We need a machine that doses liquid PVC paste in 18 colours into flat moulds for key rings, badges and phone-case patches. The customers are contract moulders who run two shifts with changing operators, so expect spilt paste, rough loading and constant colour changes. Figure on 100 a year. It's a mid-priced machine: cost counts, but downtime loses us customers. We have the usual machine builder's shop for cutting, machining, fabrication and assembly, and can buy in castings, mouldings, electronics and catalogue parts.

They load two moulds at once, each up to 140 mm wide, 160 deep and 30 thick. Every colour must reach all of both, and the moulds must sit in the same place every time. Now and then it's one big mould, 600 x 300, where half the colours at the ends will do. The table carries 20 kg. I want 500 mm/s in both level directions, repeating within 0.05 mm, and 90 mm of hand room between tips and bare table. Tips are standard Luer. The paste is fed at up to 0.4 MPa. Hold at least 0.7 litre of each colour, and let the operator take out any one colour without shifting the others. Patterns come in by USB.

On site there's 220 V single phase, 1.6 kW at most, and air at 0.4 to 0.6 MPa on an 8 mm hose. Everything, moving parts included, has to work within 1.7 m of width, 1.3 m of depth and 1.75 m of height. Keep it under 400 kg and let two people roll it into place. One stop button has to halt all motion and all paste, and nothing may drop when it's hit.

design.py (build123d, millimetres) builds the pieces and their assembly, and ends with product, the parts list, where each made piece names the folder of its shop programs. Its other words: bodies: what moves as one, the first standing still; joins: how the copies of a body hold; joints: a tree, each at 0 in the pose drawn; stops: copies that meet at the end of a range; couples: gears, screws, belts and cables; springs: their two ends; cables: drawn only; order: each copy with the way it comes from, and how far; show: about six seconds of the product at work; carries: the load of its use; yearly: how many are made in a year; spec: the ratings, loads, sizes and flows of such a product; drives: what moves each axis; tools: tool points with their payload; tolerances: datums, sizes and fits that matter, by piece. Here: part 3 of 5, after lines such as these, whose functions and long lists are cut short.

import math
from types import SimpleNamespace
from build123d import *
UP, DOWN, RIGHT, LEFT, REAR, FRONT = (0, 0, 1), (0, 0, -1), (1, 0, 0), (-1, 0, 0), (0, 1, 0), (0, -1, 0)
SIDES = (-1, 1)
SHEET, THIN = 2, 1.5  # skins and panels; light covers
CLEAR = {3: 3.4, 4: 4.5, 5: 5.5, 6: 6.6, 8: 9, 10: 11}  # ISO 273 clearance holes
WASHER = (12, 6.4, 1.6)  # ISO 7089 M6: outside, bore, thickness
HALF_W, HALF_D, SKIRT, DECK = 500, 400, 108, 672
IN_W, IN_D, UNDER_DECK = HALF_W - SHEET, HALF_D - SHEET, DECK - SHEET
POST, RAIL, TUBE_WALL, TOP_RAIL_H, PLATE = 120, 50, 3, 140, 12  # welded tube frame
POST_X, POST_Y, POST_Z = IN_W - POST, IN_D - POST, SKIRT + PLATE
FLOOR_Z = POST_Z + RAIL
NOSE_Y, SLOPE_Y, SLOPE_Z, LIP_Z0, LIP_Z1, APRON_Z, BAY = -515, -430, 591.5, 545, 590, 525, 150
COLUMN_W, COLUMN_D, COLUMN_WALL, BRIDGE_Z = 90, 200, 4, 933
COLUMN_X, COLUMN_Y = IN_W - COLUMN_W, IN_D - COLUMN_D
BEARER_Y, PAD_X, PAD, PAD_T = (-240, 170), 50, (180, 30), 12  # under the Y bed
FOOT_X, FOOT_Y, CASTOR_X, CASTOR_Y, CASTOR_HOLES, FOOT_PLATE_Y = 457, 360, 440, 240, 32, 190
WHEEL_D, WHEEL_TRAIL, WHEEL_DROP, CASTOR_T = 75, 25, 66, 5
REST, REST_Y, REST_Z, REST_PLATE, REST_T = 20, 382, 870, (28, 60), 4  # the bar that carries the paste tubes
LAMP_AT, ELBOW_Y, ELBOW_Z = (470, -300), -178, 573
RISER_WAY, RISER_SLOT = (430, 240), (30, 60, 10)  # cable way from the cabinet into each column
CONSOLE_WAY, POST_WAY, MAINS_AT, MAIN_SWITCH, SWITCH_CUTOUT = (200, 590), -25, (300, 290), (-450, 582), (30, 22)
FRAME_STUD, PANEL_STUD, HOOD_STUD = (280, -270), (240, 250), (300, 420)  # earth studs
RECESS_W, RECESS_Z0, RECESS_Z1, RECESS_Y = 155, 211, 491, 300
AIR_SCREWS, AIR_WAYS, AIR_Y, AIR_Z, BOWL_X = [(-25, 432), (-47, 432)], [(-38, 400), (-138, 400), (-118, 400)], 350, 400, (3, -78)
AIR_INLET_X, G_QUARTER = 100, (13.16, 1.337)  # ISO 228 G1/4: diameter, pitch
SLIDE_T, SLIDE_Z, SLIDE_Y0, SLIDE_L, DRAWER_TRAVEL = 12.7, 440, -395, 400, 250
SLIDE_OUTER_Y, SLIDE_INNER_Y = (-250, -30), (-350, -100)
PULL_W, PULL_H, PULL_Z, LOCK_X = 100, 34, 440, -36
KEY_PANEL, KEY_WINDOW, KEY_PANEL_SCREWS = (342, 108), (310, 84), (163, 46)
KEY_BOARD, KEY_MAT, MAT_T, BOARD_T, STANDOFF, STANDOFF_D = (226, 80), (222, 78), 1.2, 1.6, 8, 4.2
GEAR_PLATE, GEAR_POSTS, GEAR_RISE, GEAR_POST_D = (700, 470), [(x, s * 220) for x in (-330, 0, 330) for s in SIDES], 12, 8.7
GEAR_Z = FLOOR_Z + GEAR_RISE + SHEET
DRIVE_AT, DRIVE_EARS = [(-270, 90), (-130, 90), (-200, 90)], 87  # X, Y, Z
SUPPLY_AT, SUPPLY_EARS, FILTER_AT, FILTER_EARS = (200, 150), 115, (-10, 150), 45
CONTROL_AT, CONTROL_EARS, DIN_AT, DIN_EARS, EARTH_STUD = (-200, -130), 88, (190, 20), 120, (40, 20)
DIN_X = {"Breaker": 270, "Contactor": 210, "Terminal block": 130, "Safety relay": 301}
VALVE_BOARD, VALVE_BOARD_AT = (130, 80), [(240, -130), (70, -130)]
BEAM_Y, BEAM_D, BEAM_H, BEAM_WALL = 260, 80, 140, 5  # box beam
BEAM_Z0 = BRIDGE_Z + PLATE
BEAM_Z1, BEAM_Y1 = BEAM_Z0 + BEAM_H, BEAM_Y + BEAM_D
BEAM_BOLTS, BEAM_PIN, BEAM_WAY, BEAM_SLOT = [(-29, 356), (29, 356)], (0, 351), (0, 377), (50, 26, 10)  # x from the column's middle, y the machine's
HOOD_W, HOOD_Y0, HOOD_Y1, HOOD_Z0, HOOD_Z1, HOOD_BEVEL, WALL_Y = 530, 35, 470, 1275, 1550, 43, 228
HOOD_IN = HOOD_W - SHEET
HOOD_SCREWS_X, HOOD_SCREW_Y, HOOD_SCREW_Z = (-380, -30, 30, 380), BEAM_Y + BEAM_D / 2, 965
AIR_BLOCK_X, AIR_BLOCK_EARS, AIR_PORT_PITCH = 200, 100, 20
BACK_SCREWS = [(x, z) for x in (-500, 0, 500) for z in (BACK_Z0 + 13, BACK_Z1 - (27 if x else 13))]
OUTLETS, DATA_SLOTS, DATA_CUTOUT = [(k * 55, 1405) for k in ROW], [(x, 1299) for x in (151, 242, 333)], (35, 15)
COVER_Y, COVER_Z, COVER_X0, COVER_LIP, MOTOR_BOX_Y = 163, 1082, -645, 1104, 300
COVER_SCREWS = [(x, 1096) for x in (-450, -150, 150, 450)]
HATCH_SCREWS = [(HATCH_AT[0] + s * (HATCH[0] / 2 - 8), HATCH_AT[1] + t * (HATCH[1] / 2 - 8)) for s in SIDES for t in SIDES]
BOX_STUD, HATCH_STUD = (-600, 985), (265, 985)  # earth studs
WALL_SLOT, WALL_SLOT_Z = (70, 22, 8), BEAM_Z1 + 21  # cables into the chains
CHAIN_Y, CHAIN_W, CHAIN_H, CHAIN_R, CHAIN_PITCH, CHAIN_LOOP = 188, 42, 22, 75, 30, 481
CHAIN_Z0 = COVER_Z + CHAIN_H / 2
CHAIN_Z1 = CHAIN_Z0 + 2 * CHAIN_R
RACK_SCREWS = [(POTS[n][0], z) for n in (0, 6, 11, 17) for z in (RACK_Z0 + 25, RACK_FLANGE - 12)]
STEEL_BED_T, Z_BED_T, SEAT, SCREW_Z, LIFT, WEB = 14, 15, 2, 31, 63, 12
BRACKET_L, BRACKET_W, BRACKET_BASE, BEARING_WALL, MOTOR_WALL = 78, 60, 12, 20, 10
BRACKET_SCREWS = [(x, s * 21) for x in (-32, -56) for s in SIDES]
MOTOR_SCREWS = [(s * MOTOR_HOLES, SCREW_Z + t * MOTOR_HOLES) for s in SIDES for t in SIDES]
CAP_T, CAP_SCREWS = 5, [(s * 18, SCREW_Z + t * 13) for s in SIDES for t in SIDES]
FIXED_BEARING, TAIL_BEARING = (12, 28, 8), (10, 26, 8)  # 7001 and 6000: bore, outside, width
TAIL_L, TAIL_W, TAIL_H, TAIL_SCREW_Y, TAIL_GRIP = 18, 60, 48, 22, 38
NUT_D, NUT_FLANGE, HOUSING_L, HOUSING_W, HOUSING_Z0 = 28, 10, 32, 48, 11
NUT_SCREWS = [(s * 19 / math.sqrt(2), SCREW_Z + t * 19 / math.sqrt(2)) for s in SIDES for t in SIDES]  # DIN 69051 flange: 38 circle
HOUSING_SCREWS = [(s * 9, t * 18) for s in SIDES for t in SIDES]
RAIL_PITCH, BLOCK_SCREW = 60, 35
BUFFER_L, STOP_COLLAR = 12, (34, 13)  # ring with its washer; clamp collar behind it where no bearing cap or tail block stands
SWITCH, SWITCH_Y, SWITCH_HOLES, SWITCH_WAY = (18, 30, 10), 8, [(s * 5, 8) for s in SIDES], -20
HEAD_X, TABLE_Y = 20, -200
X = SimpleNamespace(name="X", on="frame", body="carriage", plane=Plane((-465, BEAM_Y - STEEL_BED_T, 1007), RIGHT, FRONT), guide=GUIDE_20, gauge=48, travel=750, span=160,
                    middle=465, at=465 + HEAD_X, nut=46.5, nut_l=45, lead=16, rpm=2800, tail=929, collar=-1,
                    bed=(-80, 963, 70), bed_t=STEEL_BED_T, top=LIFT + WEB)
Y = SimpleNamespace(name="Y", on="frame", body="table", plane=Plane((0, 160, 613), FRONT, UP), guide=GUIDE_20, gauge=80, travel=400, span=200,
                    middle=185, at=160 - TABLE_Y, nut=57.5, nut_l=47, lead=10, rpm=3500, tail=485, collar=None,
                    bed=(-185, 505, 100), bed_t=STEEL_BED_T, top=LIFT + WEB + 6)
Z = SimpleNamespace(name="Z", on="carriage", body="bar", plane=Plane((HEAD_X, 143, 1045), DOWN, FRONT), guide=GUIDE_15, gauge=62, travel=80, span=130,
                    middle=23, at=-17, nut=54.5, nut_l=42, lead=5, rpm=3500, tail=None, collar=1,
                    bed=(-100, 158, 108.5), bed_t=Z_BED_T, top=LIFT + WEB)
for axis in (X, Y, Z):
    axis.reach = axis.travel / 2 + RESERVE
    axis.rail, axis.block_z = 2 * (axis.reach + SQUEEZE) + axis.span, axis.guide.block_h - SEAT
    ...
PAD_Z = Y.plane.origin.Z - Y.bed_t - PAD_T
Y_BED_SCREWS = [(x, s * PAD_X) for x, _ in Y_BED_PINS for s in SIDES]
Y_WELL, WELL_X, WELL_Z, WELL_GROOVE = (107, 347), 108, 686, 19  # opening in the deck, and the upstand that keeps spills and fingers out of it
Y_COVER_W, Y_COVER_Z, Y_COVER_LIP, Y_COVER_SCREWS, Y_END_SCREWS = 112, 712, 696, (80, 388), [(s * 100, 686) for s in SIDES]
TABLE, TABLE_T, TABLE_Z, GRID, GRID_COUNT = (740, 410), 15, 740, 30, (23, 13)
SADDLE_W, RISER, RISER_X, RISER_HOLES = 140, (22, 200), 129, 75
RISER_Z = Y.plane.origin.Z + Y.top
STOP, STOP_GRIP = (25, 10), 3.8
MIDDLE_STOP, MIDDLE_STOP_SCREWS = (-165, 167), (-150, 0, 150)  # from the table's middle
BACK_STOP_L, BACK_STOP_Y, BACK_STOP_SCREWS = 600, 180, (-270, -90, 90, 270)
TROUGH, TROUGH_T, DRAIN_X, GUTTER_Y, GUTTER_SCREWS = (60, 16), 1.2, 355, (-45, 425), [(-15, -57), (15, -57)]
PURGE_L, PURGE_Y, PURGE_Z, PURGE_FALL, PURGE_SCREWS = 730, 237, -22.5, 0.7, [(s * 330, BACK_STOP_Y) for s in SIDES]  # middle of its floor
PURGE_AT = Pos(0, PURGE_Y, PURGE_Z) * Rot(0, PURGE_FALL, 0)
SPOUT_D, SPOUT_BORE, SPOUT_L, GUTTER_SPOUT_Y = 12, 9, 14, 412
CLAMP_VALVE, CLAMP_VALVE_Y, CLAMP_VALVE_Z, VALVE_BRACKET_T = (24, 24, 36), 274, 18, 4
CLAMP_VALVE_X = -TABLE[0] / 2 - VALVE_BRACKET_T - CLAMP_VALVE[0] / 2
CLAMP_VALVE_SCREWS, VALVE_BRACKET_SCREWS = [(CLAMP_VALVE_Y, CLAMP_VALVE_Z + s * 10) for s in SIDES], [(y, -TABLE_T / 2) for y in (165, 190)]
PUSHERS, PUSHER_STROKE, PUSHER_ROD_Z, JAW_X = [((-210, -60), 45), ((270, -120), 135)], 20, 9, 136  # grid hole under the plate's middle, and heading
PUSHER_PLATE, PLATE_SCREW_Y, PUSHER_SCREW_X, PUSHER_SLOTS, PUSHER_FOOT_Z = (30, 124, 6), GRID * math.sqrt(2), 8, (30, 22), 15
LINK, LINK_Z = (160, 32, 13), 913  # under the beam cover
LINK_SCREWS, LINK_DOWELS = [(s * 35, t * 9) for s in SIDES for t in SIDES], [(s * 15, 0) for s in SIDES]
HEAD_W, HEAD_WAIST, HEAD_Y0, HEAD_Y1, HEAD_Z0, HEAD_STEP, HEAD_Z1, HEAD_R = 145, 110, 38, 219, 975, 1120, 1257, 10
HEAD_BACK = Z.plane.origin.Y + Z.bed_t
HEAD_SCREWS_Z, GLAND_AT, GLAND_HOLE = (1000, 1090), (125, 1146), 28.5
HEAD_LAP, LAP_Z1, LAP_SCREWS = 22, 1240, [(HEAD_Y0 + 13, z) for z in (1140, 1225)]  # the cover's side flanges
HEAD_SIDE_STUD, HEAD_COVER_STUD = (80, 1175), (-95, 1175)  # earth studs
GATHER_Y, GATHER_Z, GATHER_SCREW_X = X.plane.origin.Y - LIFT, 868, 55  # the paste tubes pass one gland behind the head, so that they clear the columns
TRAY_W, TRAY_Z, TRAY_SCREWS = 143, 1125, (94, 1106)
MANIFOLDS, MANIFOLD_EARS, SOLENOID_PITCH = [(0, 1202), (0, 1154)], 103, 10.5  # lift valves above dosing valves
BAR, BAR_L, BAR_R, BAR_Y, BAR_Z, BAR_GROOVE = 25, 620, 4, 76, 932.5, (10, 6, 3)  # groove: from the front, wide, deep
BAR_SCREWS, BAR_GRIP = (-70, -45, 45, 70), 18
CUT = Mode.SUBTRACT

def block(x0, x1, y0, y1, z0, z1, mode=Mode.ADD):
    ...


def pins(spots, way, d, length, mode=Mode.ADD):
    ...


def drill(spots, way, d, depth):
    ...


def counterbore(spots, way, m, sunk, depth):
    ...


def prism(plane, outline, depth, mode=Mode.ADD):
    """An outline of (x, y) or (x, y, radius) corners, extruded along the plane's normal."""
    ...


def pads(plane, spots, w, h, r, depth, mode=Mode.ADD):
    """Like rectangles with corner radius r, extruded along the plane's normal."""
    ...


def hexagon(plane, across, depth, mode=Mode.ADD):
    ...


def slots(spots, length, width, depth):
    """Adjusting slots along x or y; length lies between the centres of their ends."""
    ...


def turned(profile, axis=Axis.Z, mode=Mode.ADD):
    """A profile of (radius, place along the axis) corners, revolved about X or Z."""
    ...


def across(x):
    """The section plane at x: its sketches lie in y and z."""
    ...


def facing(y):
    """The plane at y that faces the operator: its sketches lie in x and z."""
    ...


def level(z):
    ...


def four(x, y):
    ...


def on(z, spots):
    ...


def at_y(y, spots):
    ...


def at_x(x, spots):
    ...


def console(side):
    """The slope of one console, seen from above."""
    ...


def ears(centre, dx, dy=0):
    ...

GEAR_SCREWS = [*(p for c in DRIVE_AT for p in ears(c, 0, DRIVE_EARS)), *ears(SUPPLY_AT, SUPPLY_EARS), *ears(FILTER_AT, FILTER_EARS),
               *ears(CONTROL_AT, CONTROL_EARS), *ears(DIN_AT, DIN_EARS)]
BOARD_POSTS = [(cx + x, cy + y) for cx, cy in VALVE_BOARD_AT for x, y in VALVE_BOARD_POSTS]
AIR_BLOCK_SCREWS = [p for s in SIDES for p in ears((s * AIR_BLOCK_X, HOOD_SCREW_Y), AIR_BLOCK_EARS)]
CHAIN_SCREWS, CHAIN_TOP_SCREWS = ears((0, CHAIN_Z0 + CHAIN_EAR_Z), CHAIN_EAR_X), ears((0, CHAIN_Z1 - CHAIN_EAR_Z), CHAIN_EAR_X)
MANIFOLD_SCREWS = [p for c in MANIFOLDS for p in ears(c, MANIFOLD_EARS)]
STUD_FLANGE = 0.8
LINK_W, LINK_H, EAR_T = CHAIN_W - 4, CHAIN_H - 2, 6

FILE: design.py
def make_air_unit():
    """Filter-regulator and lubricator on their bracket, with the take-off for oil-free air between them."""
    (filter_x, oiler_x), wall = BOWL_X, RECESS_Y + SHEET
    with BuildPart() as unit:
        pads(level(AIR_Z - 36), [(x, AIR_Y) for x in BOWL_X], 58, 58, 14, 52)
        pins([(filter_x, AIR_Y, AIR_Z + 16)], UP, 38, 18)
        pins([(filter_x, AIR_Y, AIR_Z + 34)], UP, 27, 37)
        pins([(oiler_x, AIR_Y, AIR_Z + 16)], UP, 18, 18)
        pins([(AIR_INLET_X, AIR_Y, AIR_Z)], LEFT, 20, AIR_INLET_X - AIR_WAYS[1][0] + 12)
        drill([(AIR_INLET_X, AIR_Y, AIR_Z)], LEFT, G_QUARTER[0], 12)
        pins([(x, AIR_Y, z) for x, z in AIR_WAYS], FRONT, 15, 30)
        pins([(filter_x - 12, AIR_Y + 29, AIR_Z - 12)], REAR, 10, 4)
        block(-58, -14, wall, AIR_Y - 20, AIR_Z + 12, AIR_Z + 16)
        block(-58, -14, wall, wall + 3, AIR_Z + 12, AIR_Z + 42)
        drill(at_y(wall, AIR_SCREWS), REAR, CLEAR[5], 3)
    return unit.part


def make_air_bowl():
    with BuildPart() as bowl:
        turned([(0, -110), (6, -110), (6, -100), (20, -100), (25, -92), (25, -14), (27, -14), (27, 0), (0, 0)])
        with PolarLocations(25, 6):
            with Locations((0, 0, -36), (0, 0, -70)):
                Box(3, 7, 26, mode=CUT)
    return bowl.part


def make_air_gauge():
    with BuildPart() as gauge:
        turned([(0, 0), (22, 0), (22, 15), (19, 15), (19, 13), (0, 13)])
    return gauge.part


def make_inlet_elbow():
    """Takes the shop's 8 mm air hose, which comes straight in through the open side of the recess."""
    with BuildPart() as elbow:
        pins([(0, 0, 0)], DOWN, G_QUARTER[0], 9)
        hexagon(Plane.XY, 17, 7)
        pins([(0, 0, 7)], UP, 14, 19)
        pins([(0, 8, 26)], FRONT, 16, 36)
        drill([(0, 0, 26)], DOWN, 6, 35)
        drill([(0, 4, 26)], FRONT, 8, 32)
    return elbow.part


def make_side_elbow():
    with BuildPart() as elbow:
        pins([(0, 0, -10)], UP, 12, 10)
        hexagon(Plane.XY, 15, 5)
        pins([(0, 0, 5)], UP, 12, 10)
        pins([(0, 7, 16)], FRONT, 14, 31)
    return elbow.part


CLAMP_PORTS, CLAMP_PORT_L = [(0, 0), *four(6.5, 7.5)], 8  # underneath: supply, then a pair for each pusher


def make_clamp_valve():
    """The origin is the middle of its body; the toggle points at the operator."""
    width, depth, height = CLAMP_VALVE
    with BuildPart() as valve:
        pads(level(-height / 2), [(0, 0)], width, depth, 2, height)
        pins([(0, -depth / 2, 0)], FRONT, 12, 4)
        pins([(0, -depth / 2, 0)], FRONT, 5, 14)
        pins(on(-height / 2, CLAMP_PORTS), DOWN, 8, CLAMP_PORT_L)
        counterbore([(-width / 2, 0, z - CLAMP_VALVE_Z) for _, z in CLAMP_VALVE_SCREWS], RIGHT, 4, 3, width)
    return valve.part


PUSHER_W, PUSHER_PORTS, PUSHER_PORT_Z = 26, (66, 108), 13


def make_pusher():
    """x runs from the middle of its slotted foot toward the mould."""
    slot, half = PUSHER_SLOTS[0] + 2 * PUSHER_SCREW_X, PUSHER_W / 2
    with BuildPart() as pusher:
        block(-slot / 2 - 8, 54, -half, half, PUSHER_PLATE[2], PUSHER_FOOT_Z)
        block(54, 118, -half, half, 0, 20)
        slots([(0, 0, 0)], (slot, 0), CLEAR[6], PUSHER_FOOT_Z)
        drill([(72, 0, PUSHER_ROD_Z)], RIGHT, 16, PUSHER_STROKE + 8)
        drill([(118, 0, PUSHER_ROD_Z)], LEFT, 6.06, 20)
    return pusher.part


def make_pusher_rod():
    with BuildPart() as rod:
        turned([(0, 72), (7.97, 72), (7.97, 80), (3, 80), (3, JAW_X), (2.5, JAW_X), (2.5, JAW_X + 8), (0, JAW_X + 8)], Axis.X)
    return rod.part


def make_pusher_port():
    with BuildPart() as port:
        pins([(0, 0, 0)], UP, 10, 9)
        pins([(0, 0, 4.5)], LEFT, 8, 16)
    return port.part


# ---------------------------------------------------------------- Bought fittings of the cabinet
def make_foot():
    with BuildPart() as foot:
        turned([(0, 7), (40, 7), (40, 13), (34, 22), (15, 36), (12, 44), (8, 46), (8, 135), (0, 135)])
        hexagon(level(50), 24, 13)
    return foot.part


def make_foot_pad():
    with BuildPart() as pad:
        turned([(0, 0), (37, 0), (39, 2), (39, 7), (0, 7)])
    return pad.part


def make_castor():
    """z = 0 is the top of its plate."""
    with BuildPart() as castor:
        pads(Plane.XY, [(0, 0)], 2 * CASTOR_HOLES + 20, 2 * CASTOR_HOLES + 20, 8, -CASTOR_T)
        pins([(0, 0, 0)], DOWN, 56, 20)
        for x in (-20, 17):
            prism(across(x), [(-24, -20), (24, -20), (WHEEL_TRAIL + 14, -WHEEL_DROP - 12, 9), (WHEEL_TRAIL - 16, -WHEEL_DROP - 12, 12)], 3)
        pins([(-23, WHEEL_TRAIL, -WHEEL_DROP)], RIGHT, 10, 46)
        drill(on(0, four(CASTOR_HOLES, CASTOR_HOLES)), DOWN, CLEAR[8], CASTOR_T)
    return castor.part


def make_wheel():
    with BuildPart() as wheel:
        pins([(-16, WHEEL_TRAIL, -WHEEL_DROP)], RIGHT, WHEEL_D, 32)
        fillet(wheel.edges().filter_by(GeomType.CIRCLE), 7)
        drill([(-16, WHEEL_TRAIL, -WHEEL_DROP)], RIGHT, 10, 32)
    return wheel.part


def make_slide_channel():
    """z stands out from the frame, x runs to the rear."""
    with BuildPart() as channel:
        block(0, SLIDE_L, -22.5, 22.5, 0, 11)
        for half, z0, z1 in ((8, 1.5, 4.4), (18, 4.4, 8), (12.1, 8, 11)):
            block(0, SLIDE_L, -half, half, z0, z1, CUT)
        for s in SIDES:
            block(SLIDE_L - DRAWER_TRAVEL - 20, SLIDE_L - DRAWER_TRAVEL - 10, s * 5, s * 8, 1.5, 4.3)
        drill([(y - SLIDE_Y0, 0, 0) for y in SLIDE_OUTER_Y], UP, CLEAR[4], 1.5)
    return channel.part


def make_slide_runner():
    with BuildPart() as runner:
        block(0, SLIDE_L, -17.9, 17.9, 4.5, 7.9)
        block(0, SLIDE_L, -12, 12, 7.9, SLIDE_T)
        for s in SIDES:
            block(SLIDE_L - 10, SLIDE_L, s * 5, s * 7.9, 2, 4.5)
        drill([(y - SLIDE_Y0, 0, 0) for y in SLIDE_OUTER_Y], UP, 10, SLIDE_T)
        drill([(y - SLIDE_Y0, 0, 0) for y in SLIDE_INNER_Y], UP, 4, SLIDE_T)
    return runner.part


def make_drawer_pull():
    """Recessed pull with a lock barrel; two barbs on its thin walls catch behind the sheet."""
    w, h = PULL_W - 0.4, PULL_H - 0.4
    with BuildPart() as pull:
        pads(Plane.XY, [(0, 0)], PULL_W + 9, PULL_H + 8, 3, 2)
        pads(Plane.XY, [(0, 0)], w, h, 2, -18)
        for s in SIDES:
            prism(across(-15), [(s * h / 2, -SHEET), (s * (h / 2 + 0.7), -SHEET), (s * h / 2, -SHEET - 5)], 30)
        pads(Plane.XY, [(0, 0)], w - 2.4, h - 2.4, 1, -16.8, CUT)
        pads(Plane.XY, [(10, -5)], w - 28, h - 14, 2, 2, CUT)
        pins([(LOCK_X, 0, -18)], UP, 17, 22)
        pads(level(4), [(LOCK_X, 0)], 2, 8, 0, -10, CUT)
    return pull.part


LAMP_LINE = [(0, 60), (27, 187), (47, 265), (53, 342), (42, 406), (3, 454), (-52, 480), (-112, 488), (-158, 478), (-192, 458)]  # in x and z from its foot
LAMP_AIM = Vector(-0.82, 0, -0.57).normalized()


def make_lamp_neck():
    with BuildPart() as neck:
        with BuildLine():
            Line((0, 0, 0), (0, 0, LAMP_LINE[0][1]))
            Spline(*at_y(0, LAMP_LINE), tangents=(UP, LAMP_AIM))
        with BuildSketch():
            Circle(9.5)
        sweep()
        pins([(0, 0, 0)], DOWN, 12, 12)
    return neck.part


def make_lamp_head():
    with BuildPart() as head:
        turned([(0, 0), (14, 0), (23, 8), (23, 20), (21, 20), (21, 58), (24, 58), (24, 78), (21, 78), (21, 75), (0, 75)])
    return head.part


def make_stop_button():
    with BuildPart() as button:
        turned([(0, -42), (11, -42), (11, 0), (14.5, 0), (14.5, 8), (9, 10), (9, 18), (16, 18), (16, 25), (12, 29), (0, 30)])
    return button.part


def make_push_button(d):
    with BuildPart() as button:
        turned([(0, -1.8 * d), (d / 2, -1.8 * d), (d / 2, 0), (0.62 * d, 0), (0.62 * d, 0.2 * d), (0.45 * d, 0.25 * d), (0.45 * d, 0.35 * d), (0, 0.38 * d)])
    return button.part


# ---------------------------------------------------------------- Bought electrics
def cased(w, d, h, dx, dy):
    """A case on a 2 mm foot with two screw ears."""
    pads(Plane.XY, [(0, 0)], w, d, 2, h)
    pads(Plane.XY, [(0, 0)], 2 * dx + 14 if dx else 20, 2 * dy + 14 if dy else 20, 2, 2)
    drill(on(0, ears((0, 0), dx, dy)), UP, CLEAR[4], 2)


DRIVE_H, SUPPLY_H, FILTER_H, CONTROL_H, DIN_H = 130, 32, 36, 38, {"Breaker": 72, "Contactor": 84, "Terminal block": 46, "Safety relay": 115}
DRIVE_PLUGS = {"mains": (-12, 55), "motor": (-12, 15), "encoder": (12, 35), "control": (12, -45), "brake": (-12, -45)}


def make_servo_drive():
    with BuildPart() as drive:
        cased(50, 158, DRIVE_H - 10, 0, DRIVE_EARS)
        pads(level(DRIVE_H - 10), list(DRIVE_PLUGS.values()), 14, 32, 0, 10)
        for z in range(12, 110, 10):
            block(17, 25, -79, 79, z, z + 6, CUT)  # heat sink
    return drive.part


def make_power_supply():
    with BuildPart() as supply:
        cased(215, 115, SUPPLY_H, SUPPLY_EARS, 0)
        drill([(-40, 0, SUPPLY_H)], DOWN, 56, 2)  # fan
    return supply.part


def make_line_filter():
    with BuildPart() as part:
        cased(72, 50, FILTER_H, FILTER_EARS, 0)
    return part.part

def make_controller():
    with BuildPart() as controller:
        cased(160, 110, CONTROL_H - 10, CONTROL_EARS, 0)
        pads(level(CONTROL_H - 10), [(0, s * 42) for s in SIDES], 144, 14, 0, 10)
    return controller.part


def make_din_rail():
    """IEC 60715 top hat, 35 x 7.5."""
    half = [(13.5, 0), (13.5, 6.5), (17.5, 6.5), (17.5, 7.5), (12.5, 7.5), (12.5, 1)]
    with BuildPart() as rail:
        prism(across(-DIN_EARS - 10), half + [(-y, z) for y, z in half[::-1]], 2 * DIN_EARS + 20)
        drill(on(0, ears((0, 0), DIN_EARS)), UP, CLEAR[4], 1)
    return rail.part


def make_din_unit(name, width, depth):
    """Two sprung hooks snap under the rail's lips."""
    with BuildPart() as unit:
        pads(level(7.5), [(0, 0)], width, depth, 2, DIN_H[name] - 7.5)
        for s in SIDES:
            block(-width / 2, width / 2, s * 16, s * 20.5, 7.5, 22, CUT)
            prism(across(-8), [(s * y, z) for y, z in ((17.5, 22), (17.5, 6.5), (16.8, 6.5), (17.5, 3), (18.7, 3), (18.7, 22))], 16)
    return unit.part


LUG_T, LUG_L, LUG_RISE = 0.8, 17, 2.6


def make_earth_lug():
    with BuildPart() as lug:
        pins([(0, 0, 0)], UP, 10, LUG_T)
        block(-2, 2, -LUG_L, 0, 0, LUG_T)
        pins([(0, -LUG_L, LUG_RISE)], REAR, 4.6, 8)
        drill([(0, 0, 0)], UP, 5.3, LUG_T)
    return lug.part


def make_grommet(hole, wall):
    with BuildPart() as grommet:
        turned([(hole / 2 - 1.5, -1.5), (hole / 2 + 1, -1.5), (hole / 2 + 1, 0), (hole / 2, 0), (hole / 2, wall), (hole / 2 + 1, wall), (hole / 2 + 1, wall + 1.5), (hole / 2 - 1.5, wall + 1.5)])
    return grommet.part


def make_slot_grommet(w, h, r):
    with BuildPart() as grommet:
        pads(Plane.XY, [(0, 0)], w, h, r, SHEET)
        for z in (-1.5, SHEET):
            pads(level(z), [(0, 0)], w + 2, h + 2, r + 1, 1.5)
        pads(level(-1.5), [(0, 0)], w - 3, h - 3, r - 1.5, SHEET + 3, CUT)
    return grommet.part


def snap_case(cutout, sheet):
    """A bezel on a case whose two sprung arms catch behind the sheet."""
    w, h = (size - 0.4 for size in cutout)
    pads(Plane.XY, [(0, 0)], w + 3.4, h + 3.4, 1, 2)
    pads(Plane.XY, [(0, 0)], w - 6, h, 0, -24)
    for s in SIDES:
        arm = [(-3, -20), (0, -20), (0, -8), (0.8, -sheet), (0, -sheet), (0, -0.5), (-1.2, -0.5), (-1.2, -17), (-3, -17)]
        prism(facing(6), [(s * (w / 2 + x), z) for x, z in arm], 12)


def make_main_switch():
    with BuildPart() as switch:
        snap_case(SWITCH_CUTOUT, SHEET)
        prism(facing(9), [(-13, 2), (13, 2), (13, 7), (0, 4), (-13, 3)], 18)
    return switch.part


def make_data_socket():
    with BuildPart() as part:
        snap_case(DATA_CUTOUT, THIN)
        pads(level(2), [(0, 0)], 12.5, 5.1, 0, -9, CUT)  # USB type A
    return part.part


def make_mains_inlet():
    with BuildPart() as inlet:
        turned([(0, -22), (10, -22), (10, 0), (14, 0), (14, 18), (11, 18), (11, 4), (0, 4)])
    return inlet.part


# ---------------------------------------------------------------- Where each copy stands, in the order of assembly
plan = SimpleNamespace(places={}, bodies={"frame": []}, joins=[], groups=[], steps=[], screws={}, joints=[], stops=[], couples=[], drives=[], lugs={})


def stand(name, spots, body="frame"):
    """Notes copies of a piece at these places, on one body or on one body each, and gives their names."""
    names = []
    for k, spot in enumerate(spots):
        plan.places.setdefault(name, []).append(spot if isinstance(spot, Location) else Pos(spot))
        names.append(f"{name}-{len(plan.places[name])}")
        plan.bodies.setdefault(body if isinstance(body, str) else body[k], []).append(names[-1])
    return names


def step(names, way, travel):
    """One step of assembly: from one way, or along a list of moves from the place outward."""
    plan.steps.append({"put": list(names), "path": way} if travel is None else {"put": list(names), "from": tuple(way), "travel": travel})
    return names


def put(name, spots, way=UP, travel=60, body="frame"):
    return step(stand(name, spots, body), way, travel)


def aimed(spots, way, x=None):
    return [Plane(origin=tuple(spot), x_dir=x, z_dir=tuple(way)).location for spot in spots]


def screw(kind, m, length, spots, way, body="frame", out=()):
    """Screws whose heads bear at these spots and look along way; out: the further moves of those that sit deep inside.

    Cap and set screws of the axes and stations go in with medium thread locker."""
    name = f"{kind} screw M{m}x{length}"
    plan.screws[name] = {"bought": {"Cap": "ISO4762", "Button": "ISO7380", "Set": "ISO4026"}[kind] + f" M{m}x{length}", "finish": "blackened steel" if kind != "Button" else "stainless steel"}
    if out:
        return put(name, aimed(spots, way), [tuple(Vector(way) * (length + 3)), *out], None, body)
    return put(name, aimed(spots, way), way, length + 3, body)


def join(how, ones, others):
    """Pairs two lists of copies; a list of one goes with all of the other."""
    count = max(len(ones), len(others))
    plan.joins += [[a, b, how] for a, b in zip(ones * (count // len(ones)), others * (count // len(others)))]


def clinch(m, spots, way, sheet, body="frame", out=()):
    """Clinch nuts on the far side of a sheet, which looks along way."""
    join("press", put(f"Clinch nut M{m}", aimed(spots, way), [tuple(Vector(way) * 10), *out], None, body), sheet)


def earth(spot, way, lead, sheet, body="frame", pressed=False):
    """A stud with lock washer, lug and nut on a sheet's inner face, which looks along way; the wire leaves along lead."""
    face = Plane(tuple(spot), Vector(way).cross(Vector(lead)), way)
    if pressed:
        join("press", put("Earth stud", [face.location * Pos(0, 0, -SHEET)], -face.z_dir, 20, body), sheet)
    else:  # welded on before the coat, so that nothing shows outside
        join("weld", put("Weld stud", [face.location], way, 20, body), sheet)
        face = face.offset(STUD_FLANGE)
    for k, name in enumerate(("Earth lock washer", "Earth lug", "Earth nut")):
        put(name, [face.location * Pos(0, 0, k * LUG_T)], way, 20, body)
    plan.lugs[sheet[0]] = face.from_local_coords((0, -LUG_L, LUG_T + LUG_RISE))


def locate(spots, seats):
    """A round pin and a diamond pin, whose lands stand across the line between the two."""
    for name, spot, plate in zip(("Dowel", "Diamond pin"), aimed(spots, UP, Vector(spots[1]) - Vector(spots[0])), seats):
        join("press", put(name, [spot], UP, 20), [plate])


class aside:
    """What is put inside this block is built on the bench, and then brought in as one."""

    def __init__(self, name, way=None, travel=None):
        self.name, self.way, self.travel = name, way, travel

    def __enter__(self):
        self.outer, plan.steps = plan.steps, []

    def __exit__(self, *_):
        self.outer.append({"group": self.name, "steps": plan.steps})
        plan.steps = self.outer
        if self.way:
            step(["@" + self.name], self.way, self.travel)


def slide(name, on_body, body, at, way, low, high, stops, **more):
    plan.joints.append({"name": name, "type": "slide", "on": on_body, "moves": body, "at": tuple(at), "axis": tuple(way), "range": [low, high], **more})
    plan.stops += [{"joint": name, "at": end, "between": pair} for end, pair in zip((low, high), stops)]


HERE = [Location()]
TURNS = [Rot(0, 0, a) for a in (0, 90, 180, 270)]
FLIPS = [Rot(0, 0, 0), Rot(0, 180, 0), Rot(0, 0, 180), Rot(180, 0, 0)]  # a flat piece of the rear right corner, laid in each corner
CORNERS = [(1, 1), (-1, 1), (-1, -1), (1, -1)]

# 1. The cabinet is MIG welded in a fixture and ground flush. Bed pads and column caps are then faced, drilled and reamed in one setting, and masked for the powder coat.
foot_plates = put("Foot plate", [Pos(0, 0, SKIRT + PLATE / 2) * flip * Pos(0, 0, -PLATE / 2) for flip in FLIPS])
posts = put("Post", [Pos(s * (POST_X + POST / 2), t * (POST_Y + POST / 2), POST_Z) * turn for (s, t), turn in zip(CORNERS, TURNS)])
join("weld", foot_plates, posts)


def weld_rails(name, spot, pairs, travel=600):
    rails = put(name, [turn * Pos(spot) for turn in TURNS[::2]], UP, travel)
    for rail, pair in zip(rails, pairs):
        join("weld", [rail], [posts[k] for k in pair])
    return rails


ALONG_X, ALONG_Y = ((0, 1), (2, 3)), ((0, 3), (1, 2))
low_rails = weld_rails("Cross rail", (0, IN_D - RAIL / 2, POST_Z + RAIL / 2), ALONG_X) + weld_rails("Side rail", (IN_W - RAIL / 2, 0, POST_Z + RAIL / 2), ALONG_Y)
floor_pan = put("Floor pan", [(0, 0, FLOOR_Z)], UP, 560)
join("weld", floor_pan, low_rails)
join("weld", put("Drip pan", HERE, UP, 320), posts)
weld_rails("Side rail", (POST_X + RAIL / 2, 0, SLIDE_Z), ALONG_Y, 300)
top_rails = weld_rails("Top rail", (IN_W - RAIL / 2, 0, UNDER_DECK - TOP_RAIL_H / 2), ALONG_Y, 200)
bearers = put("Bearer", [(0, y, PAD_Z - RAIL / 2) for y in BEARER_Y], UP, 200)
for bearer in bearers:
    join("weld", [bearer], top_rails)
bed_pads = put("Bed pad", [(0, y, PAD_Z) for y in BEARER_Y], UP, 120)
join("weld", bed_pads, bearers)
top_rails += weld_rails("Cross rail", (0, IN_D - RAIL / 2, UNDER_DECK - RAIL / 2), ALONG_X, 100)
front_skin = put("Front skin", HERE, FRONT)
join("weld", front_skin, posts[2:])
with aside("deck", UP, 120):
    deck = put("Deck", HERE)
    join("weld", put("Weld nut", aimed(on(UNDER_DECK, [LAMP_AT]), DOWN), DOWN), deck)
    clinch(4, [(DRAIN_X + x, y, UNDER_DECK) for x, y in GUTTER_SCREWS], DOWN, deck)
    for slope in map(console, SIDES):
        clinch(4, map(slope.from_local_coords, on(-SHEET, four(*KEY_PANEL_SCREWS))), -slope.z_dir, deck)
join("weld", deck, top_rails)
well_sides = put("Well side", [(s * (WELL_X + SHEET / 2), 0, 0) for s in SIDES])
join("weld", well_sides, deck)  # all round, so that the upstand is tight
for s, turn in zip(SIDES[::-1], TURNS[::2]):
    with aside(f"well end {s}", UP, 40):
        well_end = put("Well end", [turn])
        clinch(4, at_y(s * (IN_D - SHEET), Y_END_SCREWS), (0, -s, 0), well_end)
    join("weld", well_end, deck + well_sides)
cheeks = put("Bay cheek", [(s * (BAY + SHEET / 2), 0, 0) for s in SIDES], DOWN, 120)
join("weld", cheeks, deck)
shelf = put("Bay shelf", HERE, FRONT, 150)
join("weld", shelf, cheeks + front_skin)
apron = put("Apron", HERE, DOWN, 100)
join("weld", apron, front_skin + shelf)
COLUMNS = [s * (COLUMN_X + COLUMN_W / 2) for s in SIDES]
columns = put("Column", [(x, COLUMN_Y + COLUMN_D / 2, DECK) for x in COLUMNS])
join("weld", columns, deck)
with aside("tube rest", UP, 100):
    tube_rest = put("Tube rest", [(0, REST_Y, REST_Z)])
    rest_plates = [put("Rest plate", [(s * (COLUMN_X - REST_T / 2), REST_Y, REST_Z + 10)], (s, 0, 0))[0] for s in SIDES]
    join("weld", rest_plates, tube_rest)
join("weld", rest_plates, columns)
column_caps = put("Column cap", [(x, 0, BRIDGE_Z - PLATE / 2) for x in COLUMNS])
join("weld", column_caps, columns)
join("weld", put("Rear skin", HERE, REAR), posts[:2] + columns)
join("weld", put("Left skin", [(-HALF_W, 0, 0)], LEFT), posts[1:3] + columns[:1] + apron + deck)
join("weld", put("Right skin", [(IN_W, 0, 0)], RIGHT), posts[::3] + columns[1:] + apron + deck)

# 2. Feet, castors and electrics
FEET = four(FOOT_X, FOOT_Y)
put("Foot nut", aimed(on(SKIRT, FEET), DOWN), DOWN, 30)
step(stand("Foot", on(0, FEET)) + stand("Foot pad", on(0, FEET)), DOWN, 60)
CASTORS = four(CASTOR_X, CASTOR_Y)
step(stand("Castor", on(SKIRT, CASTORS)) + stand("Wheel", on(SKIRT, CASTORS)), DOWN, 120)
screw("Cap", 8, 16, [(x + u, y + v, SKIRT - CASTOR_T) for x, y in CASTORS for u, v in four(CASTOR_HOLES, CASTOR_HOLES)], DOWN)
join("press", put("Plate standoff", on(FLOOR_Z, GEAR_POSTS), DOWN, 80), floor_pan)
earth((*FRAME_STUD, FLOOR_Z + SHEET), UP, FRONT, floor_pan, pressed=True)
join("snap", put("Main switch", aimed(at_x(-HALF_W, [MAIN_SWITCH]), LEFT, REAR), LEFT, 30), ["Left skin-1"])
for s in SIDES:
    put("Deck grommet", [(s * RISER_WAY[0], RISER_WAY[1], UNDER_DECK)], [(0, 0, -182), (s * 120, 0, 0)], None)
put("Mains inlet", aimed(on(FLOOR_Z, [MAINS_AT]), DOWN), DOWN, 90)
put("Post grommet", aimed([(POST_X, -POST_Y - POST / 2 - POST_WAY, CONSOLE_WAY[1])], RIGHT), [(-40, 0, 0), (0, 0, -90), (0, -120, 0)], None)
put("Post grommet", aimed([(IN_W - RAIL, ELBOW_Y, ELBOW_Z)], RIGHT), [(-30, 0, 0), (0, 0, -88), (130, 0, 0)], None)
put("Console grommet", aimed([(s * CONSOLE_WAY[0], -HALF_D, CONSOLE_WAY[1]) for s in SIDES], REAR), [(0, 30, 0), (0, 0, -120), (0, -200, 0)], None)
put("Inlet nut", on(FLOOR_Z + SHEET, [MAINS_AT]), UP, 30)
with aside("electrics", [(0, 0, 35), (0, -760, 0)]):
    gear_plate = put("Electrical plate", [(0, 0, GEAR_Z)])
    join("press", put("Board standoff", on(GEAR_Z - SHEET, BOARD_POSTS), DOWN, 15), gear_plate)
    clinch(4, on(GEAR_Z - SHEET, GEAR_SCREWS), DOWN, gear_plate)
    for name, spots in (("Servo drive", DRIVE_AT), ("Power supply", [SUPPLY_AT]), ("Line filter", [FILTER_AT]), ("Controller", [CONTROL_AT]), ("DIN rail", [DIN_AT])):
        put(name, on(GEAR_Z, spots))
    screw("Button", 4, 6, on(GEAR_Z + 2, GEAR_SCREWS[:-2]) + on(GEAR_Z + 1, GEAR_SCREWS[-2:]), UP)
    earth((*EARTH_STUD, GEAR_Z), UP, FRONT, gear_plate, pressed=True)
    for name, x in DIN_X.items():
        join("snap", put(name, [(x, DIN_AT[1], GEAR_Z)]), ["DIN rail-1"])
    BOARD_Z = GEAR_Z - SHEET + STANDOFF
    put("Valve board", on(BOARD_Z, VALVE_BOARD_AT))
    screw("Button", 3, 6, on(BOARD_Z + BOARD_T, BOARD_POSTS), UP)
screw("Button", 6, 10, on(GEAR_Z, GEAR_POSTS), UP, out=[(0, 0, 150), (0, -700, 0)])


def drive_train(axis, newtons):
    """Rails, blocks, bearings, ball screw and servo on one bed, with the axis's joints."""
    name, guide, frame, out, along = axis.name, axis.guide, axis.plane.location, axis.plane.z_dir, axis.plane.x_dir
    fixed, moving, spindle = axis.on, axis.body, f"{axis.name} screw"

    def here(spots, turn=Location()):
        return [frame * Pos(spot) * turn for spot in spots]

    def points(spots):
        return [axis.plane.from_local_coords(spot) for spot in spots]

    def bearing(size, x, travel):
        spot = here([(x, 0, SCREW_Z)], Rot(0, 90, 0))
        return step(stand(f"Bearing {size} outer ring", spot, fixed) + stand(f"Bearing {size} inner ring", spot, spindle), along, travel)

    put(f"{name} rail", here([(axis.middle, s * axis.gauge, -SEAT) for s in SIDES]), out, 30, fixed)
    screw("Cap", guide.m, 20, points([(axis.middle + x, s * axis.gauge, guide.grip - SEAT) for s in SIDES for x in axis.rail_holes]), out, fixed)
    blocks = stand(f"Guide block {guide.w}", here([(axis.at + x, y, -SEAT) for x, y in axis.blocks]), moving)
    for pair in (blocks[::2], blocks[1::2]):
        step(pair, along, axis.rail + 40)
    if axis.tail:
        put("Beam grommet" if axis is X else "Bed grommet", here([(x, SWITCH_WAY, 0) for x in axis.switches], Rot(180, 0, 0)), out, 30)
    for switch, x in zip(("Home switch", "Limit switch"), axis.switches):
        put(switch, here([(x, SWITCH_Y, 0)]), out, 30, fixed)
    screw("Cap", 3, 16, points(on(SWITCH[2] - 3.5, axis.switch_holes)), out, fixed)
    put("Motor bracket", [frame], out, 40, fixed)
    screw("Cap", 6, 25, points(on(BRACKET_BASE, BRACKET_SCREWS)), out, fixed)
    for k in (2, 1):
        bearing(7001, -k * FIXED_BEARING[2], 30)
    put("Bearing cap", [frame], along, 20, fixed)
    screw("Cap", 4, 12, points(at_x(CAP_T, CAP_SCREWS)), along, fixed)
    nut_x = axis.at + axis.nut
    with aside(f"{name} spindle", along, axis.screw_end + 80):
        ball_screw, nut = step(stand(f"{name} ball screw", here([(0, 0, SCREW_Z)]), spindle) + stand(f"Ball nut 16{axis.lead:02}", here([(nut_x, 0, 0)]), moving), out, 60)
        put("Nut housing", here([(nut_x, 0, 0)]), -along, nut_x + 80, moving)
        screw("Cap", 5, 20, points(at_x(nut_x + HOUSING_L / 2 + NUT_FLANGE, NUT_SCREWS)), along, moving)
        buffers = []
        for s, x in axis.buffers.items():
            turn, travel = Rot(0, s * 90, 0), axis.screw_end - x + 20 if s > 0 else x + 60
            buffers += put("Buffer", here([(x, 0, SCREW_Z)], turn), s * along, travel, spindle)
            if s == axis.collar:
                join("clamp", put("Stop collar", here([(x + s * BUFFER_L, 0, SCREW_Z)], turn), s * along, travel, spindle), [ball_screw])
        join("press", buffers, [ball_screw])
    put("Lock nut", here([(0, 0, SCREW_Z)]), -along, 80, spindle)
    if axis.tail:
        with aside(f"{name} tail", along, 40):
            put("Tail block", here([(axis.tail, 0, 0)]), out, 60, fixed)
            _, inner = bearing(6000, axis.tail + TAIL_L - TAIL_BEARING[2], 20)  # its outer ring floats
        join("press", [inner], [ball_screw])
        join("snap", put("E-clip", here([(axis.tail + TAIL_L, 0, SCREW_Z)], Rot(0, 90, 0)), out, 30, spindle), [ball_screw])
        screw("Cap", 6, 50, points([(axis.tail + TAIL_L / 2, s * TAIL_SCREW_Y, TAIL_GRIP) for s in SIDES]), out, fixed)
    coupling = put("Coupling", here([(0, 0, SCREW_Z)]), -along, 60, spindle)
    servo = "Servo motor" if axis.tail else "Brake motor"
    motor, rotor = step(stand(servo, [frame], fixed) + stand(f"{servo} rotor", here([(0, 0, SCREW_Z)]), spindle), -along, 45)
    join("clamp", coupling, [ball_screw, rotor])
    screw("Cap", 5, 16, points(at_x(-BRACKET_L - 8, MOTOR_SCREWS)), -along, fixed)

    sense = round(sum(along))  # the joint counts along +x, +y or +z
    ends = sorted((sense * (axis.middle + s * axis.reach - axis.at), [nut, buffers[k]]) for k, s in enumerate(SIDES))
    slide(name, fixed, moving, *points([(axis.at, 0, axis.block_z)]), sense * along, ends[0][0], ends[1][0], [ends[0][1], ends[1][1]])
    plan.joints.append({"name": spindle, "type": "hinge", "on": fixed, "moves": spindle, "at": tuple(points([(0, 0, SCREW_Z)])[0]), "axis": tuple(sense * along)})
    plan.couples.append({"follows": spindle, "drive": name, "ratio": -360 / axis.lead, "between": [ball_screw, nut], "unit": True})
    plan.drives.append({"joint": name, "by": [motor, rotor], "rated": newtons, "peak": 3 * newtons, "speed": round(axis.rpm / 60 * axis.lead), "brake": not axis.tail})


def mount_carriage(axis, name):
    out = axis.plane.z_dir
    put(name, [axis.plane.location * Pos(axis.at, 0, 0)], out, 80, axis.body)
    spots = [(axis.at + x + u, y + v, axis.head_z) for x, y in axis.blocks for u, v in axis.block_holes]
    screw("Cap", axis.guide.m, BLOCK_SCREW, map(axis.plane.from_local_coords, spots), out, axis.body)
    screw("Cap", 5, 16, [axis.plane.from_local_coords((axis.at + axis.nut + x, y, LIFT + WEB / 2)) for x, y in HOUSING_SCREWS], out, axis.body)


def air_drive(joint, parts, bore, speed, rod=0, spring=0):
    """What a piston gives at 0.4 and at 0.6 MPa, less the return spring of a bought cylinder."""
    rated, peak = (round(pressure * math.pi / 4 * (bore**2 - rod**2) - spring) for pressure in (0.4, 0.6))
    plan.drives.append({"joint": joint, "by": parts, "rated": rated, "peak": peak, "speed": speed})


def thrust(newton_metres, axis):
    """What a servo's rated torque gives at the nut of a ball screw that is 90% efficient."""
    return round(2 * math.pi * newton_metres * 0.9 / (axis.lead / 1000))


# 3. Y axis and table
locate([(0, y, PAD_Z + PAD_T) for y in BEARER_Y], bed_pads)
with aside("Y axis", UP, 120):
    put("Y bed", [Y.plane.location])
    drive_train(Y, thrust(1.27, Y))
screw("Cap", 8, 25, map(Y.plane.from_local_coords, on(0, Y_BED_SCREWS)), UP)
mount_carriage(Y, "Y saddle")
for s, turn in zip(SIDES[::-1], TURNS[::2]):
    with aside(f"Y cover end {s}", UP, 60):
        clinch(4, [(t * Y_COVER_SCREWS[0], s * Y_COVER_SCREWS[1], Y_COVER_Z - 2 * SHEET) for t in SIDES], DOWN, put("Y cover end", [turn]), out=[(0, -s * 50, 0)])
    screw("Button", 4, 6, at_y(s * HALF_D, Y_END_SCREWS), (0, s, 0))
put("Y cover", HERE)
screw("Button", 4, 6, on(Y_COVER_Z, four(*Y_COVER_SCREWS)), UP)
with aside("gutter", UP, 40):
    gutter = put("Gutter", [(DRAIN_X, 0, DECK)])
    for s, y in zip(SIDES, GUTTER_Y):
        join("weld", put("Trough end", [(DRAIN_X, y + s * TROUGH_T / 2, DECK + TROUGH_T * (s < 0))], (0, s, 0)), gutter)
    join("weld", put("Spout", [(DRAIN_X, GUTTER_SPOUT_Y, DECK)], DOWN), gutter)
screw("Button", 4, 6, [(DRAIN_X + x, y, DECK + TROUGH_T) for x, y in GUTTER_SCREWS], UP)
TABLE_AT = Pos(0, TABLE_Y, TABLE_Z)


def on_table(spots):
    return [(x, TABLE_Y + y, TABLE_Z + z) for x, y, z in spots]


put("Riser", [(s * RISER_X, TABLE_Y, RISER_Z) for s in SIDES], body="table")
put("Table", [TABLE_AT], body="table")
screw("Cap", 8, 55, on_table(on(-8.5, four(RISER_X, RISER_HOLES))), UP, "table")
put("Back stop", on_table([(0, BACK_STOP_Y, 0)]), body="table")
put("Middle stop", [TABLE_AT], body="table")
screw("Cap", 6, 16, on_table([*((x, BACK_STOP_Y, STOP_GRIP) for x in BACK_STOP_SCREWS), *((0, y, STOP_GRIP) for y in MIDDLE_STOP_SCREWS)]), UP, "table")
put("Valve bracket", [TABLE_AT], LEFT, 20, "table")
screw("Cap", 4, 12, on_table(at_x(-TABLE[0] / 2 - VALVE_BRACKET_T, VALVE_BRACKET_SCREWS)), LEFT, "table")
CLAMP_VALVE_AT = Vector(*on_table([(CLAMP_VALVE_X, CLAMP_VALVE_Y, CLAMP_VALVE_Z)]))
put("Clamp valve", [CLAMP_VALVE_AT], LEFT, 20, "table")
screw("Cap", 4, 25, on_table(at_x(CLAMP_VALVE_X - CLAMP_VALVE[0] / 2 + 3, CLAMP_VALVE_SCREWS)), LEFT, "table")
with aside("purge tray", UP, 50):
    purge_tray = put("Purge tray", [TABLE_AT], body="table")
    for s in SIDES:
        spot = TABLE_AT * PURGE_AT * Pos(s * (PURGE_L + TROUGH_T) / 2, 0, 0) * Rot(0, 0, 90)
        join("weld", put("Trough end", [spot], (s, 0, 0), body="table"), purge_tray)
    join("weld", put("Spout", [TABLE_AT * PURGE_AT * Pos(DRAIN_X, 0, 0)], DOWN, 20, "table"), purge_tray)
put("Thumb screw", on_table(on(TROUGH_T, PURGE_SCREWS)), UP, 15, "table")
PUSHER_AT = [Plane(TABLE_AT * Pos(spot) * Rot(0, 0, heading)) for spot, heading in PUSHERS]
PORTS_AT = [[at.location * Pos(x, s * t * PUSHER_W / 2, PUSHER_PORT_Z) * Rot(-90 * s * t, 0, 0) for t, x in zip(SIDES, PUSHER_PORTS)] for s, at in zip(SIDES, PUSHER_AT)]


def bolt_down(at, spots, z, length):
    """M6 screws on washers, in the slots of a pusher or of its plate."""
    put("Washer M6", map(at.from_local_coords, on(z, spots)), UP, 20, "table")
    screw("Cap", 6, length, map(at.from_local_coords, on(z + WASHER[2], spots)), UP, "table")


for name, at, ports_at in zip(("left pusher", "right pusher"), PUSHER_AT, PORTS_AT):
    put("Pusher plate", [at.location], UP, 40, "table")
    bolt_down(at, ears((0, 0), 0, PLATE_SCREW_Y), PUSHER_PLATE[2], 20)
    with aside(name, UP, 40):
        parts = stand("Pusher", [at.location], "table") + stand("Pusher rod", [at.location * Pos(0, 0, PUSHER_ROD_Z)], name)
        step(parts + stand("Pusher port", ports_at, "table"), UP, 40)
        put("Pusher jaw", [at.location * Pos(JAW_X, 0, PUSHER_ROD_Z)], at.x_dir, 20, name)
    bolt_down(at, ears((0, 0), PUSHER_SCREW_X), PUSHER_FOOT_Z, 16)
    slide(name, "table", name, at.from_local_coords((100, 0, PUSHER_ROD_Z)), at.x_dir, 0, PUSHER_STROKE, [parts, parts])
    air_drive(name, parts, 16, 100)

# 4. X axis; bed and feet are welded to the beam, and milled and drilled afterwards
locate([(x + BEAM_PIN[0], BEAM_PIN[1], BRIDGE_Z) for x in COLUMNS], column_caps)
with aside("X axis", UP, 200):
    beam = put("Beam", [(0, BEAM_Y + BEAM_D / 2, BEAM_Z0 + BEAM_H / 2)])
    beam_feet = put("Beam foot", [(x, 0, BRIDGE_Z + PLATE / 2) for x in COLUMNS], DOWN)
    join("weld", beam_feet + put("X bed", [X.plane.location], FRONT), beam)
    drive_train(X, thrust(1.27, X))
    mount_carriage(X, "X carriage")
    with aside("tube bracket", DOWN, 90):
        put("Tube bracket", [(HEAD_X, 0, 0)], body="carriage")
        put("Tube gland", aimed([(HEAD_X, GATHER_Y + SHEET, GATHER_Z)], REAR), REAR, 20, "carriage")
        put("Gland nut", aimed([(HEAD_X, GATHER_Y, GATHER_Z)], FRONT), FRONT, 20, "carriage")
    screw("Button", 4, 8, [(HEAD_X + s * GATHER_SCREW_X, GATHER_Y + SHEET, LINK_Z) for s in SIDES], REAR, "carriage")
screw("Cap", 10, 25, [(x + u, y, BEAM_Z0) for x in COLUMNS for u, y in BEAM_BOLTS], UP)

# 5. Hood, TIG welded at its corners, and beam cover
with aside("hood", UP, 200):
    hood_face = put("Hood face", HERE)
    arch = put("Arch strip", HERE, DOWN, 120)
    join("weld", arch, hood_face + put("Arch plate", HERE, DOWN, 120))
    with aside("hood wall", DOWN, 120):
        hood_wall = put("Hood wall", HERE)
        clinch(4, at_y(WALL_Y + SHEET, COVER_SCREWS + CHAIN_SCREWS), REAR, hood_wall, out=[(0, 110, 0)])
    join("weld", hood_wall, hood_face + ["Arch plate-1"])
    with aside("hood back", REAR, 160):
        hood_back = put("Hood back", HERE)
        for m, spots in ((4, BACK_SCREWS), (5, RACK_SCREWS)):
            clinch(m, at_y(HOOD_Y1 - SHEET, spots), FRONT, hood_back, out=[(0, 0, 60), (0, -150, 0)])
    for s, name in zip(SIDES, ("Left hood side", "Right hood side")):
        join("weld", put(name, aimed([(s * HOOD_IN, 0, 0)], (s, 0, 0), (0, s, 0)), (s, 0, 0)), hood_face + hood_wall + hood_back)
    earth((*HOOD_STUD, BRIDGE_Z + SHEET), UP, RIGHT, hood_back, pressed=True)
    put("Wall grommet", [facing(WALL_Y + SHEET).location * Pos(0, WALL_SLOT_Z)], FRONT, 220)
screw("Button", 6, 10, [(x, HOOD_SCREW_Y, BEAM_Z1 + SHEET) for x in HOOD_SCREWS_X], UP, out=[(0, 0, 30), (0, 220, 0)])
screw("Button", 6, 10, [(x, BEAM_Y1 + SHEET, HOOD_SCREW_Z) for x in HOOD_SCREWS_X], REAR)
put("Air block", [(s * AIR_BLOCK_X, HOOD_SCREW_Y, BEAM_Z1 + SHEET) for s in SIDES], [(0, 0, 30), (0, 220, 0)], None)
screw("Cap", 5, 30, on(BEAM_Z1 + SHEET + 22, AIR_BLOCK_SCREWS), UP)
with aside("beam cover", [(-130, 0, 0), (0, -200, 0)]):
    beam_cover = put("Beam cover", HERE)
    motor_box = put("Motor box", HERE, REAR)
    join("weld", beam_cover, motor_box)
    earth((BOX_STUD[0], MOTOR_BOX_Y - SHEET, BOX_STUD[1]), FRONT, UP, motor_box)
    with aside("motor box end", LEFT, 60):
        box_end = put("Motor box end", HERE)
        clinch(4, at_x(COVER_X0, HATCH_SCREWS), RIGHT, box_end)
    join("weld", box_end, beam_cover + motor_box)
screw("Button", 4, 6, at_y(WALL_Y - SHEET, COVER_SCREWS), FRONT)
with aside("hatch", LEFT, 30):
    earth((COVER_X0 - SHEET, *HATCH_STUD), RIGHT, UP, put("Hatch", HERE))
screw("Button", 4, 6, at_x(COVER_X0 - SHEET - THIN, HATCH_SCREWS), LEFT)
LOOPS, BENDS = {s: HEAD_X / 2 + s * CHAIN_LOOP for s in SIDES}, {-1: "left chain", 1: "right chain"}
step(stand("Chain lower run", [(0, CHAIN_Y, CHAIN_Z0)]) + stand("Chain upper run", [(HEAD_X, CHAIN_Y, CHAIN_Z1)], "carriage")
     + stand("Chain bend", [Pos(LOOPS[s], CHAIN_Y, CHAIN_Z0 + CHAIN_R) * Rot(0, 0, 90 - 90 * s) for s in SIDES], list(BENDS.values())), FRONT, 220)
screw("Button", 4, 10, at_y(WALL_Y - EAR_T, CHAIN_SCREWS), FRONT, out=[(0, -200, 0)])
for side, name in BENDS.items():
    slide(name, "frame", name, (LOOPS[side], CHAIN_Y, CHAIN_Z0), RIGHT, *((s * X.reach - HEAD_X) / 2 for s in SIDES), [])
    plan.couples.append({"follows": name, "drive": "X", "ratio": 0.5, "cable": True})

# 6. Z axis, hung on the link, and the sides of the head
LINK_AT = facing(HEAD_BACK + LINK[2]).location * Pos(HEAD_X, LINK_Z)
join("press", put("Link dowel", [LINK_AT * Pos(x, z, -WEB) for x, z in LINK_DOWELS], FRONT, 50, "carriage"), ["X carriage-1"])
put("Link", [LINK_AT], FRONT, 40, "carriage")
with aside("Z axis", FRONT, 260):
    put("Z bed", [Z.plane.location], body="carriage")
    drive_train(Z, thrust(0.64, Z))
    with aside("manifolds", REAR, 40):
        tray = put("Head tray", [(HEAD_X, 0, 0)], body="carriage")
        nuts = [(s * TRAY_SCREWS[0], HEAD_BACK + SHEET, TRAY_SCREWS[1]) for s in SIDES] + at_y(HEAD_Y1, MANIFOLD_SCREWS)
        clinch(4, [(HEAD_X + x, y, z) for x, y, z in nuts], REAR, tray, "carriage", [(0, 60, 0)])
        put("Manifold", aimed([(HEAD_X + x, HEAD_Y1 - SHEET, z) for x, z in MANIFOLDS], FRONT, RIGHT), FRONT, 80, "carriage")
        screw("Cap", 4, 25, [(HEAD_X + x, HEAD_Y1 - SHEET - 20, z) for x, z in MANIFOLD_SCREWS], FRONT, "carriage")
    screw("Cap", 4, 20, [(HEAD_X + s * TRAY_SCREWS[0], Z.plane.origin.Y + SEAT, TRAY_SCREWS[1]) for s in SIDES], FRONT, "carriage")
screw("Cap", 6, 30, [(HEAD_X + x, Z.plane.origin.Y + 7, LINK_Z + z) for x, z in LINK_SCREWS], FRONT, "carriage")
screw("Button", 4, 8, [(HEAD_X + x, HEAD_Y1 - SHEET, z) for x, z in CHAIN_TOP_SCREWS], FRONT, "carriage", [(0, -220, 0)])
mount_carriage(Z, "Z slide")
put("Valve bar", [(HEAD_X, BAR_Y + BAR / 2, BAR_Z)], FRONT, 60, "bar")
screw("Cap", 6, 30, [(HEAD_X + x, BAR_Y + BAR - BAR_GRIP, BAR_Z) for x in BAR_SCREWS], FRONT, "bar")
with aside("head frame", [(0, 0, 0.1), (0, -220, 0)]):
    head_front = put("Head front", [(HEAD_X, 0, 0)], body="carriage")
    for s, name in zip(SIDES, ("Left head side", "Right head side")):
        with aside(f"head side {s}", REAR, 200):
            head_side = put(name, [(HEAD_X, 0, 0)], body="carriage")
            clinch(4, at_x(HEAD_X + s * (HEAD_W - THIN), LAP_SCREWS), (-s, 0, 0), head_side, "carriage")
        join("weld", head_side, head_front)
    earth((HEAD_X - HEAD_W + THIN, *HEAD_SIDE_STUD), RIGHT, UP, ["Left head side-1"], "carriage")
    for s in SIDES:
        put("Tube gland", aimed([(HEAD_X + s * HEAD_W, *GLAND_AT)], (s, 0, 0)), (s, 0, 0), 20, "carriage")
        put("Gland nut", aimed([(HEAD_X + s * (HEAD_W - THIN), *GLAND_AT)], (-s, 0, 0)), (-s, 0, 0), 20, "carriage")
for s in SIDES:
    screw("Button", 4, 8, [(HEAD_X + s * HEAD_WAIST, HEAD_BACK - (Z.bed_t - SEAT) / 2, z) for z in HEAD_SCREWS_Z], (s, 0, 0), "carriage")

# 7. Eighteen stations are set on the bar. Each valve is built and leak tested on the bench, and goes into its slider with its fittings on.
O_RINGS = {"Rod O-ring": (5.5, 1.5), "Piston O-ring": (13, 1.5), "Needle O-ring": (2.8, 1.9), "Seat O-ring": (8, 1.5)}
